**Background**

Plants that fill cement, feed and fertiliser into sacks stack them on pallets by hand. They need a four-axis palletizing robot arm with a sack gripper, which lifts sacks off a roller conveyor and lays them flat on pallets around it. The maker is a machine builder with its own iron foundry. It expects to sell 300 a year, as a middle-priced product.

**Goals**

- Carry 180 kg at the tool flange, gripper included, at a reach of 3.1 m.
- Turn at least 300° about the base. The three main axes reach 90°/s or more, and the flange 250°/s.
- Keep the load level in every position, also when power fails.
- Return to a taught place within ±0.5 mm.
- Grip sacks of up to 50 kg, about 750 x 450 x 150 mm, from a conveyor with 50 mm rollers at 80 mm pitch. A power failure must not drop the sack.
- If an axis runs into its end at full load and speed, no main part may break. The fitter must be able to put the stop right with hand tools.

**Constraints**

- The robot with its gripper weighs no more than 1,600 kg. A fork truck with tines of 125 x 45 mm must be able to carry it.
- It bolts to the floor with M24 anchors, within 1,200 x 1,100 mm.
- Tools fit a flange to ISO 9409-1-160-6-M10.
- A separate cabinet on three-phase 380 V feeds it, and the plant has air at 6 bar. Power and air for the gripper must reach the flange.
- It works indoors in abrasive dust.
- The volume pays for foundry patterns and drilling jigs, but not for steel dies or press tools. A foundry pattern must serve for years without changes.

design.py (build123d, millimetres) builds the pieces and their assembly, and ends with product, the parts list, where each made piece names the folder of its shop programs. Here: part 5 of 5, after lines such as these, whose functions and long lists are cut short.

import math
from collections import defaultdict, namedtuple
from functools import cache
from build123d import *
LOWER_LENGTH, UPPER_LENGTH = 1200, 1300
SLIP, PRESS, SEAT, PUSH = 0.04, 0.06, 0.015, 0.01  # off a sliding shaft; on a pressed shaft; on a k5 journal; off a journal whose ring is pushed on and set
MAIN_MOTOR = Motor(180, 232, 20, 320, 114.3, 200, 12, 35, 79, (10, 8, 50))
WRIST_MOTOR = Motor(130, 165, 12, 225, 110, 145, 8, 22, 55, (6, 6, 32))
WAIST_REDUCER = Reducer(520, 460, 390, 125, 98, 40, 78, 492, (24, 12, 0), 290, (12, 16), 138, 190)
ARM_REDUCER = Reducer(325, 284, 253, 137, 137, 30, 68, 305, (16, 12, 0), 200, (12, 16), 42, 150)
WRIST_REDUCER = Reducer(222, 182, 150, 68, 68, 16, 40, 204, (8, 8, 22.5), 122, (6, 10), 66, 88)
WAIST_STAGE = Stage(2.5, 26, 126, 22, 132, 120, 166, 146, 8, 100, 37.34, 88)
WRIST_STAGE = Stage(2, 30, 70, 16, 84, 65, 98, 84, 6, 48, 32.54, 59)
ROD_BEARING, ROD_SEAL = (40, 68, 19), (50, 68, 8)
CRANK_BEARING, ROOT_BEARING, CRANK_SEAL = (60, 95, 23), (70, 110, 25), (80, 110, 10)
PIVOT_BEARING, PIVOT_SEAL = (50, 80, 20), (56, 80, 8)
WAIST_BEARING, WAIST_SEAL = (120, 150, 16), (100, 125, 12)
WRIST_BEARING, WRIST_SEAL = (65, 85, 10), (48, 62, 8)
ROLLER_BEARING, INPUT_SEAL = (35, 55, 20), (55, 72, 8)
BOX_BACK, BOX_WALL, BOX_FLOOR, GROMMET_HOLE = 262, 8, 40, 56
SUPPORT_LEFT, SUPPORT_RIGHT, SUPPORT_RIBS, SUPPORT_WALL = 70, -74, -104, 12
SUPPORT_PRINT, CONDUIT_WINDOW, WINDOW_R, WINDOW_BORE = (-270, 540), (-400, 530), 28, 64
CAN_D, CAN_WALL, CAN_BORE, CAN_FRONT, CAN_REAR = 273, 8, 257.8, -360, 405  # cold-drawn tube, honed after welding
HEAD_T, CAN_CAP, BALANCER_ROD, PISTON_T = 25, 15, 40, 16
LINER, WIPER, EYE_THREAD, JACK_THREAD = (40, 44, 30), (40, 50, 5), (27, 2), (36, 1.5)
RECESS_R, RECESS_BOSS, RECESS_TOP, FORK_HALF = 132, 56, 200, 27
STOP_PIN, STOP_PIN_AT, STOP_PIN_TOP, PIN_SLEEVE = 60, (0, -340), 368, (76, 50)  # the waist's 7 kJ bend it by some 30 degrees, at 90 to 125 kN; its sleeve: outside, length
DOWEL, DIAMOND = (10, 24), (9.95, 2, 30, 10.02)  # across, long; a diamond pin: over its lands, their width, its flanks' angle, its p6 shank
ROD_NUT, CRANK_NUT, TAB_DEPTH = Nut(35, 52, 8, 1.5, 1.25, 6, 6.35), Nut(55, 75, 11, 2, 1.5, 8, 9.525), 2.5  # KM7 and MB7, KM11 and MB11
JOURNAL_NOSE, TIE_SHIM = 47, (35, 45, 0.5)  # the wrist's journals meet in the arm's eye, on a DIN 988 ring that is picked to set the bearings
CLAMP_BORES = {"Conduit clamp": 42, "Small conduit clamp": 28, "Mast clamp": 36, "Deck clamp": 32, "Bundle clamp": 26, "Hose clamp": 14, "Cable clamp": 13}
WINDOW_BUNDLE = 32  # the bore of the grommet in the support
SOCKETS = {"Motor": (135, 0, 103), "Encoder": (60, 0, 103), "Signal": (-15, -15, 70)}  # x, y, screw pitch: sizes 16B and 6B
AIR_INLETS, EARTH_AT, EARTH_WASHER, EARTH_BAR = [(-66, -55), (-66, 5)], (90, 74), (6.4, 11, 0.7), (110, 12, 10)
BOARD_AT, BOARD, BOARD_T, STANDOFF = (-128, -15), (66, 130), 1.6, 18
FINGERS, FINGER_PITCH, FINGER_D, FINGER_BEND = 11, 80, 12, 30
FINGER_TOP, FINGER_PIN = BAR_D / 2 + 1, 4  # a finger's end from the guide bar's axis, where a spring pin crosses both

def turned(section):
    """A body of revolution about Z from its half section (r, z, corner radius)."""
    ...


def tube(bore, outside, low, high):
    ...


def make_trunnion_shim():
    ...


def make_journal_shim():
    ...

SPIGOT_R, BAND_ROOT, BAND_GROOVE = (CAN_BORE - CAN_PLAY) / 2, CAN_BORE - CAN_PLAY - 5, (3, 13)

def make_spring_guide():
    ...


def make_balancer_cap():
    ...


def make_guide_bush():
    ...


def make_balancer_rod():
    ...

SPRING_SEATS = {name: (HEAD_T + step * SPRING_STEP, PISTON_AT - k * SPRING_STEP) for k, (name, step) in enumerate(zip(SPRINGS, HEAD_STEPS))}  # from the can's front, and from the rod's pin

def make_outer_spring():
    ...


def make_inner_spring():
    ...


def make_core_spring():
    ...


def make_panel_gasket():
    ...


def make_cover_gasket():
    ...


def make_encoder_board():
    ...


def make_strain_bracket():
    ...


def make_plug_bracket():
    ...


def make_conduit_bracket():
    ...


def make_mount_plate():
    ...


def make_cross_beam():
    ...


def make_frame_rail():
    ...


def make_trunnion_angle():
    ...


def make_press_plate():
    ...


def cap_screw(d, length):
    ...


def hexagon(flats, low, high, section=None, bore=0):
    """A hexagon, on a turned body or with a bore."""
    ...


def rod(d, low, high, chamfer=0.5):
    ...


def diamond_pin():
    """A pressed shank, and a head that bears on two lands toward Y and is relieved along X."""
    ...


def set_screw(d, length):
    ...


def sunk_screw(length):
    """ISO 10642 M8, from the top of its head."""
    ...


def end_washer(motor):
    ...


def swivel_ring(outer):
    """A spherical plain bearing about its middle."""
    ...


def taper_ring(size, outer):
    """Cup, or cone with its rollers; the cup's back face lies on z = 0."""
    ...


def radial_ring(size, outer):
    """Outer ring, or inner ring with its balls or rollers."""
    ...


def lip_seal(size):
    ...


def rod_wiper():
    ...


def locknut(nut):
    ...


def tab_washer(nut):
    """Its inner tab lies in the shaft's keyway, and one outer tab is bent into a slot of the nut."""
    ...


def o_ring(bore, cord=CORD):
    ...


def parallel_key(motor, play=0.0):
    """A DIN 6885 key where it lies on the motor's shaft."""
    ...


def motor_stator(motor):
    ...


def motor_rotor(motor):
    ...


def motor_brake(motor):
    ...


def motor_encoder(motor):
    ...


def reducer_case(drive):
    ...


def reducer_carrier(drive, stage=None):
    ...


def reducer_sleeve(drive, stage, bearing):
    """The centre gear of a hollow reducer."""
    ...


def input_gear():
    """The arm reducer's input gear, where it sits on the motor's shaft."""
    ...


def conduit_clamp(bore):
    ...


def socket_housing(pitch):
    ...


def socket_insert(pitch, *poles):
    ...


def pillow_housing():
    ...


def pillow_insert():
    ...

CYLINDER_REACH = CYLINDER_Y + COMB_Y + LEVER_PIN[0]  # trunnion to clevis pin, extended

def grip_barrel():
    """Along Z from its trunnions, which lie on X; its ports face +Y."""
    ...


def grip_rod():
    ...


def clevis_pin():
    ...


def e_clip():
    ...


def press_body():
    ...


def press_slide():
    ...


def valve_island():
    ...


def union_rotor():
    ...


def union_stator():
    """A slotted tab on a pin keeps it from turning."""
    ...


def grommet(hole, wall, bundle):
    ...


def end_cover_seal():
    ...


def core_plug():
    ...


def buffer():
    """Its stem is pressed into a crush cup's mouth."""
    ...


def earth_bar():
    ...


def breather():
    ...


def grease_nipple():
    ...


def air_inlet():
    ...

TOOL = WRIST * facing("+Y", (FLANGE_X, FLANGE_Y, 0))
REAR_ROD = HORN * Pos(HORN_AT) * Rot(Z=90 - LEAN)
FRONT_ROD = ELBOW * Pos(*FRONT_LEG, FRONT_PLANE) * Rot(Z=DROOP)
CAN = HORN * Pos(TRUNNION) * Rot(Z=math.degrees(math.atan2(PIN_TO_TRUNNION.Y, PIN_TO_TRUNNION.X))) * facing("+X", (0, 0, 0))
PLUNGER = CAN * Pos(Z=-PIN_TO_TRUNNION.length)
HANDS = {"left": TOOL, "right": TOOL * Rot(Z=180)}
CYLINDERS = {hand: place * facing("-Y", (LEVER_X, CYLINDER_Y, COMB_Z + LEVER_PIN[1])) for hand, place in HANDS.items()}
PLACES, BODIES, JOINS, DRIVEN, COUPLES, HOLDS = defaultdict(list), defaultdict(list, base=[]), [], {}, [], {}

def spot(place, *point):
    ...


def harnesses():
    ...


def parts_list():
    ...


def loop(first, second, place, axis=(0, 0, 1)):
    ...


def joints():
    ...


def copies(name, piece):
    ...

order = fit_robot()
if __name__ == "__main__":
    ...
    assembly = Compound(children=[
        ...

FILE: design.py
        *copies("Strain bracket", make_strain_bracket()),  # Strain bracket
        *copies("Plug bracket", make_plug_bracket()),  # Plug bracket
        *copies("Conduit bracket", make_conduit_bracket()),  # Conduit bracket
        *copies("Balancer cap", make_balancer_cap()),  # Balancer cap
        *copies("Mount plate", make_mount_plate()),  # Mount plate
        *copies("Cross beam", make_cross_beam()),  # Cross beam
        *copies("Frame rail", make_frame_rail()),  # Frame rail
        *copies("Trunnion angle", make_trunnion_angle()),  # Trunnion angle
        *copies("Press plate", make_press_plate()),  # Press plate
        *copies("Guide bush", make_guide_bush()),  # Guide bush
        *copies("Balancer rod", make_balancer_rod()),  # Balancer rod
        *copies("Outer spring", make_outer_spring()),  # Outer spring
        *copies("Inner spring", make_inner_spring()),  # Inner spring
        *copies("Core spring", make_core_spring()),  # Core spring
        *copies("Spring guide", make_spring_guide()),  # Spring guide
        *copies("Journal shim", make_journal_shim()),  # Journal shim
        *copies("Trunnion shim", make_trunnion_shim()),  # Trunnion shim
        *copies("Panel gasket", make_panel_gasket()),  # Panel gasket
        *copies("Cover gasket", make_cover_gasket()),  # Cover gasket
        *copies("Encoder board", make_encoder_board()),  # Encoder board
        *copies("Main motor stator", motor_stator(MAIN_MOTOR)),  # Main motor stator
        *copies("Main motor rotor", motor_rotor(MAIN_MOTOR)),  # Main motor rotor
        *copies("Main motor brake", motor_brake(MAIN_MOTOR)),  # Main motor brake
        *copies("Main motor encoder", motor_encoder(MAIN_MOTOR)),  # Main motor encoder
        *copies("Main motor key", parallel_key(MAIN_MOTOR)),  # Main motor key
        *copies("Wrist motor stator", motor_stator(WRIST_MOTOR)),  # Wrist motor stator
        *copies("Wrist motor rotor", motor_rotor(WRIST_MOTOR)),  # Wrist motor rotor
        *copies("Wrist motor brake", motor_brake(WRIST_MOTOR)),  # Wrist motor brake
        *copies("Wrist motor encoder", motor_encoder(WRIST_MOTOR)),  # Wrist motor encoder
        *copies("Wrist motor key", parallel_key(WRIST_MOTOR)),  # Wrist motor key
        *copies("Waist reducer case", reducer_case(WAIST_REDUCER)),  # Waist reducer case
        *copies("Waist reducer carrier", reducer_carrier(WAIST_REDUCER, WAIST_STAGE)),  # Waist reducer carrier
        *copies("Waist reducer sleeve", reducer_sleeve(WAIST_REDUCER, WAIST_STAGE, WAIST_BEARING)),  # Waist reducer sleeve
        *copies("Arm reducer case", reducer_case(ARM_REDUCER)),  # Arm reducer case
        *copies("Arm reducer carrier", reducer_carrier(ARM_REDUCER)),  # Arm reducer carrier
        *copies("Arm reducer input gear", input_gear()),  # Arm reducer input gear
        *copies("Wrist reducer case", reducer_case(WRIST_REDUCER)),  # Wrist reducer case
        *copies("Wrist reducer carrier", reducer_carrier(WRIST_REDUCER, WRIST_STAGE)),  # Wrist reducer carrier
        *copies("Wrist reducer sleeve", reducer_sleeve(WRIST_REDUCER, WRIST_STAGE, WRIST_BEARING)),  # Wrist reducer sleeve
        *copies("Rod bearing outer ring", taper_ring(ROD_BEARING, outer=True)),  # Rod bearing outer ring
        *copies("Rod bearing inner ring", taper_ring(ROD_BEARING, outer=False)),  # Rod bearing inner ring
        *copies("Crank bearing outer ring", taper_ring(CRANK_BEARING, outer=True)),  # Crank bearing outer ring
        *copies("Crank bearing inner ring", taper_ring(CRANK_BEARING, outer=False)),  # Crank bearing inner ring
        *copies("Root bearing outer ring", taper_ring(ROOT_BEARING, outer=True)),  # Root bearing outer ring
        *copies("Root bearing inner ring", taper_ring(ROOT_BEARING, outer=False)),  # Root bearing inner ring
        *copies("Pivot bearing outer ring", taper_ring(PIVOT_BEARING, outer=True)),  # Pivot bearing outer ring
        *copies("Pivot bearing inner ring", taper_ring(PIVOT_BEARING, outer=False)),  # Pivot bearing inner ring
        *copies("Waist bearing outer ring", radial_ring(WAIST_BEARING, outer=True)),  # Waist bearing outer ring
        *copies("Waist bearing inner ring", radial_ring(WAIST_BEARING, outer=False)),  # Waist bearing inner ring
        *copies("Wrist bearing outer ring", radial_ring(WRIST_BEARING, outer=True)),  # Wrist bearing outer ring
        *copies("Wrist bearing inner ring", radial_ring(WRIST_BEARING, outer=False)),  # Wrist bearing inner ring
        *copies("Roller bearing outer ring", radial_ring(ROLLER_BEARING, outer=True)),  # Roller bearing outer ring
        *copies("Roller bearing inner ring", radial_ring(ROLLER_BEARING, outer=False)),  # Roller bearing inner ring
        *copies("Swivel bearing outer ring", swivel_ring(outer=True)),  # Swivel bearing outer ring
        *copies("Swivel bearing inner ring", swivel_ring(outer=False)),  # Swivel bearing inner ring
        *copies("Guide liner", tube(LINER[0] + 2 * SLIP, LINER[1] + SLIP, 0, LINER[2])),  # Guide liner
        *copies("Rod wiper", rod_wiper()),  # Rod wiper
        *copies("Rod seal", lip_seal(ROD_SEAL)),  # Rod seal
        *copies("Crank seal", lip_seal(CRANK_SEAL)),  # Crank seal
        *copies("Pivot seal", lip_seal(PIVOT_SEAL)),  # Pivot seal
        *copies("Waist seal", lip_seal(WAIST_SEAL)),  # Waist seal
        *copies("Wrist seal", lip_seal(WRIST_SEAL)),  # Wrist seal
        *copies("Input seal", lip_seal(INPUT_SEAL)),  # Input seal
        *copies("O-ring 72", o_ring(72)),  # O-ring 72
        *copies("O-ring 88", o_ring(88)),  # O-ring 88
        *copies("O-ring 104", o_ring(104)),  # O-ring 104
        *copies("O-ring 116", o_ring(116)),  # O-ring 116
        *copies("O-ring 120", o_ring(120)),  # O-ring 120
        *copies("O-ring 150", o_ring(150)),  # O-ring 150
        *copies("O-ring 177", o_ring(177)),  # O-ring 177
        *copies("O-ring 190", o_ring(190)),  # O-ring 190
        *copies("O-ring 279", o_ring(279)),  # O-ring 279
        *copies("O-ring 455", o_ring(455)),  # O-ring 455
        *copies("Conduit clamp", conduit_clamp(CLAMP_BORES["Conduit clamp"])),  # Conduit clamp
        *copies("Small conduit clamp", conduit_clamp(CLAMP_BORES["Small conduit clamp"])),  # Small conduit clamp
        *copies("Bundle clamp", conduit_clamp(CLAMP_BORES["Bundle clamp"])),  # Bundle clamp
        *copies("Hose clamp", conduit_clamp(CLAMP_BORES["Hose clamp"])),  # Hose clamp
        *copies("Mast clamp", conduit_clamp(CLAMP_BORES["Mast clamp"])),  # Mast clamp
        *copies("Deck clamp", conduit_clamp(CLAMP_BORES["Deck clamp"])),  # Deck clamp
        *copies("Cable clamp", conduit_clamp(CLAMP_BORES["Cable clamp"])),  # Cable clamp
        *copies("Locknut KM7", locknut(ROD_NUT)),  # Locknut KM7
        *copies("Tab washer MB7", tab_washer(ROD_NUT)),  # Tab washer MB7
        *copies("Locknut KM11", locknut(CRANK_NUT)),  # Locknut KM11
        *copies("Tab washer MB11", tab_washer(CRANK_NUT)),  # Tab washer MB11
        *copies("End cover seal", end_cover_seal()),  # End cover seal
        *copies("Core plug", core_plug()),  # Core plug
        *copies("Buffer", buffer()),  # Buffer
        *copies("Stop sleeve", tube(STOP_PIN - 0.2, PIN_SLEEVE[0], -PIN_SLEEVE[1], 0)),  # Stop sleeve
        *copies("Breather", breather()),  # Breather
        *copies("Grease nipple", grease_nipple()),  # Grease nipple
        *copies("Drain plug", hexagon(10, 3, 9, [(0, -8), (5, -8), (5, 0), (7, 0), (7, 3), (0, 3)])),  # Drain plug
        *copies("Outlet plug", set_screw(10, 8)),  # Outlet plug
        *copies("Jack plug", set_screw(JACK_THREAD[0], CAN_CAP)),  # Jack plug
        *copies("Main end washer", end_washer(MAIN_MOTOR)),  # Main end washer
        *copies("Wrist end washer", end_washer(WRIST_MOTOR)),  # Wrist end washer
        *copies("Rotary union stator", union_stator()),  # Rotary union stator
        *copies("Rotary union rotor", union_rotor()),  # Rotary union rotor
        *copies("Grommet", grommet(GROMMET_HOLE, BOX_WALL, CLAMP_BORES["Bundle clamp"])),  # Grommet
        *copies("Window grommet", grommet(WINDOW_BORE, SUPPORT_WALL, WINDOW_BUNDLE)),  # Window grommet
        *copies("Earth bar", earth_bar()),  # Earth bar
        *copies("Power socket housing", socket_housing(SOCKETS["Motor"][2])),  # Power socket housing
        *copies("Power socket insert", socket_insert(SOCKETS["Motor"][2], 4, 7)),  # Power socket insert
        *copies("Large socket housing", socket_housing(SOCKETS["Encoder"][2])),  # Large socket housing
        *copies("Large socket insert", socket_insert(SOCKETS["Encoder"][2], 4, 8)),  # Large socket insert
        *copies("Small socket housing", socket_housing(SOCKETS["Signal"][2])),  # Small socket housing
        *copies("Small socket insert", socket_insert(SOCKETS["Signal"][2], 2, 5)),  # Small socket insert
        *copies("Air inlet", air_inlet()),  # Air inlet
        *copies("Pillow block", pillow_housing()),  # Pillow block
        *copies("Pillow block insert", pillow_insert()),  # Pillow block insert
        *copies("Grip cylinder", grip_barrel()),  # Grip cylinder
        *copies("Grip cylinder rod", grip_rod()),  # Grip cylinder rod
        *copies("Press cylinder", press_body()),  # Press cylinder
        *copies("Press cylinder slide", press_slide()),  # Press cylinder slide
        *copies("Valve island", valve_island()),  # Valve island
        *copies("Trunnion bush", tube(14, 16 + SLIP, -10, 0)),  # Trunnion bush
        *copies("Clevis pin", clevis_pin()),  # Clevis pin
        *copies("E-clip", e_clip()),  # E-clip
        *copies("Standoff", tube(3, 4.2, 0, STANDOFF)),  # Standoff
        *copies("Dowel", turned(rod(DOWEL[0], 0, DOWEL[1], 1))),  # Dowel
        *copies("Diamond pin", diamond_pin()),  # Diamond pin
        *copies("Small dowel", turned(rod(6, 0, 20, 0.6))),  # Small dowel
        *copies("Shim pack", tube(35, 45, ROLLER_BEARING[2], FORK_HALF - 0.1)),  # Shim pack
        *copies("Tie shim", tube(*TIE_SHIM[:2], 0, TIE_SHIM[2])),  # Tie shim
        *copies("Union pin", turned(rod(6, 0, 40, 0.6))),  # Union pin
        *copies("Finger pin", tube(2.4, FINGER_PIN + SLIP, -12, 12)),  # Finger pin
        *copies("Finger bolt", hexagon(10, 0, 4, rod(6, -10, 1))),  # Finger bolt
        *copies("Set screw M6x10", set_screw(6, 10)),  # Set screw M6x10
        *copies("Set screw M6x6", set_screw(6, 6)),  # Set screw M6x6
        *copies("Set screw M12x12", set_screw(12, 12)),  # Set screw M12x12
        *copies("Countersunk screw M8x20", sunk_screw(20)),  # Countersunk screw M8x20
        *copies("Countersunk screw M8x25", sunk_screw(25)),  # Countersunk screw M8x25
        *copies("Earth screw", cap_screw(6, 8)),  # Earth screw
        *copies("Earth lock washer", tube(*EARTH_WASHER[:2], 0, EARTH_WASHER[2])),  # Earth lock washer
        *copies("Guide band", tube(BAND_ROOT, 2 * SPIGOT_R, BAND_GROOVE[0] + 0.15, BAND_GROOVE[1] - 0.15)),  # Guide band
        *copies("Screw M3x6", cap_screw(3, 6)),  # Screw M3x6
        *copies("Screw M4x10", cap_screw(4, 10)),  # Screw M4x10
        *copies("Screw M5x12", cap_screw(5, 12)),  # Screw M5x12
        *copies("Screw M6x12", cap_screw(6, 12)),  # Screw M6x12
        *copies("Screw M6x16", cap_screw(6, 16)),  # Screw M6x16
        *copies("Screw M6x20", cap_screw(6, 20)),  # Screw M6x20
        *copies("Screw M6x35", cap_screw(6, 35)),  # Screw M6x35
        *copies("Screw M6x60", cap_screw(6, 60)),  # Screw M6x60
        *copies("Screw M8x20", cap_screw(8, 20)),  # Screw M8x20
        *copies("Screw M8x25", cap_screw(8, 25)),  # Screw M8x25
        *copies("Screw M8x40", cap_screw(8, 40)),  # Screw M8x40
        *copies("Screw M8x140", cap_screw(8, 140)),  # Screw M8x140
        *copies("Screw M10x25", cap_screw(10, 25)),  # Screw M10x25
        *copies("Screw M10x30", cap_screw(10, 30)),  # Screw M10x30
        *copies("Screw M10x40", cap_screw(10, 40)),  # Screw M10x40
        *copies("Screw M12x40", cap_screw(12, 40)),  # Screw M12x40
        *copies("Screw M12x60", cap_screw(12, 60)),  # Screw M12x60
        *copies("Screw M12x70", cap_screw(12, 70)),  # Screw M12x70
        *copies("Screw M12x130", cap_screw(12, 130)),  # Screw M12x130
        *copies("Screw M16x50", cap_screw(16, 50)),  # Screw M16x50
        *copies("Screw M16x55", cap_screw(16, 55)),  # Screw M16x55
        *copies("Screw M16x180", cap_screw(16, 180)),  # Screw M16x180
        *copies("Screw M20x45", cap_screw(20, 45)),  # Screw M20x45
    ])
    product = {
        "name": "Four-axis palletizing robot with sack gripper",
        "yearly": 300,
        "pieces": parts_list(),
        "bodies": dict(BODIES),
        "joins": JOINS,
        "joints": joints(),
        "loops": [
            loop("rear rod", "crank", REAR_ROD * Pos(LOWER_LENGTH, 0)),
            loop("front rod", "wrist", FRONT_ROD * Pos(-UPPER_LENGTH, 0)),
            loop("plunger", "lower arm", PLUNGER, (0, 1, 0)),
            *(loop(f"{hand} piston", f"{hand} comb", CYLINDERS[hand] * Pos(Z=CYLINDER_REACH), (1, 0, 0)) for hand in HANDS),
        ],
        "couples": COUPLES,
        "springs": [{"copy": f"{name} spring-1", "from": ["balancer", spot(CAN, 0, 0, CAN_FRONT + front)], "to": ["plunger", spot(PLUNGER, 0, 0, rear)]} for name, (front, rear) in SPRING_SEATS.items()],
        "drives": [  # the lesser of the reducer's rating and what its motor gives at 80% efficiency; cylinders at 6 bar. Full load, swung at full speed and lifted in a ramp of 0.9 s, tilts the waist bearing with 25,000 of its 34,300 N m
            {"joint": "waist", "by": DRIVEN["waist"], "rated": 4600, "peak": 12250, "speed": 105, "brake": True},
            {"joint": "shoulder", "by": DRIVEN["shoulder"], "rated": 4900, "peak": 12250, "speed": 105, "brake": True},
            {"joint": "elbow", "by": DRIVEN["elbow"], "rated": 4900, "peak": 12250, "speed": 110, "brake": True},
            {"joint": "flange", "by": DRIVEN["flange"], "rated": 490, "peak": 1225, "speed": 300, "brake": True},
            *({"joint": f"{hand} grip", "by": DRIVEN[f"{hand} grip"], "rated": 1680, "peak": 1870, "speed": 200} for hand in HANDS),
            {"joint": "press", "by": DRIVEN["left press"], "rated": 450, "peak": 590, "speed": 400},  # the left and the right cylinder give this together
        ],
        "tools": [{"on": "Tool flange-1", "at": spot(TOOL), "payload_kg": 180}],  # the flange's whole rating, of which this gripper takes about 62 kg
        "carries": [{"on": [f"Finger-{k + 1}" for k in range(2 * FINGERS)], "newtons": 500}],
        "harnesses": harnesses(),
        "order": order,
        "show": [
            {"move": {"shoulder": 50, "elbow": 25, "left grip": 75, "right grip": 75}, "seconds": 1.2},
            {"move": {"left grip": 0, "right grip": 0, "press": 75}, "seconds": 0.5},
            {"move": {"shoulder": 30, "elbow": 40, "waist": 50, "flange": 40}, "seconds": 1.0},
            {"move": {"shoulder": 70, "elbow": 62, "waist": 110, "flange": 160}, "seconds": 1.2},
            {"move": {"left grip": 75, "right grip": 75, "press": 0}, "seconds": 0.5},
            {"move": {"shoulder": 0, "elbow": 0, "waist": 0, "flange": 0, "left grip": 0, "right grip": 0}, "seconds": 1.7},
        ],
        "tolerances": {"together": [["Cross beam", "Trunnion angle"]]},
        "stands": False,
        "mounted": ["Base-1"],
        "spec": {"grams": 1280000},
    }
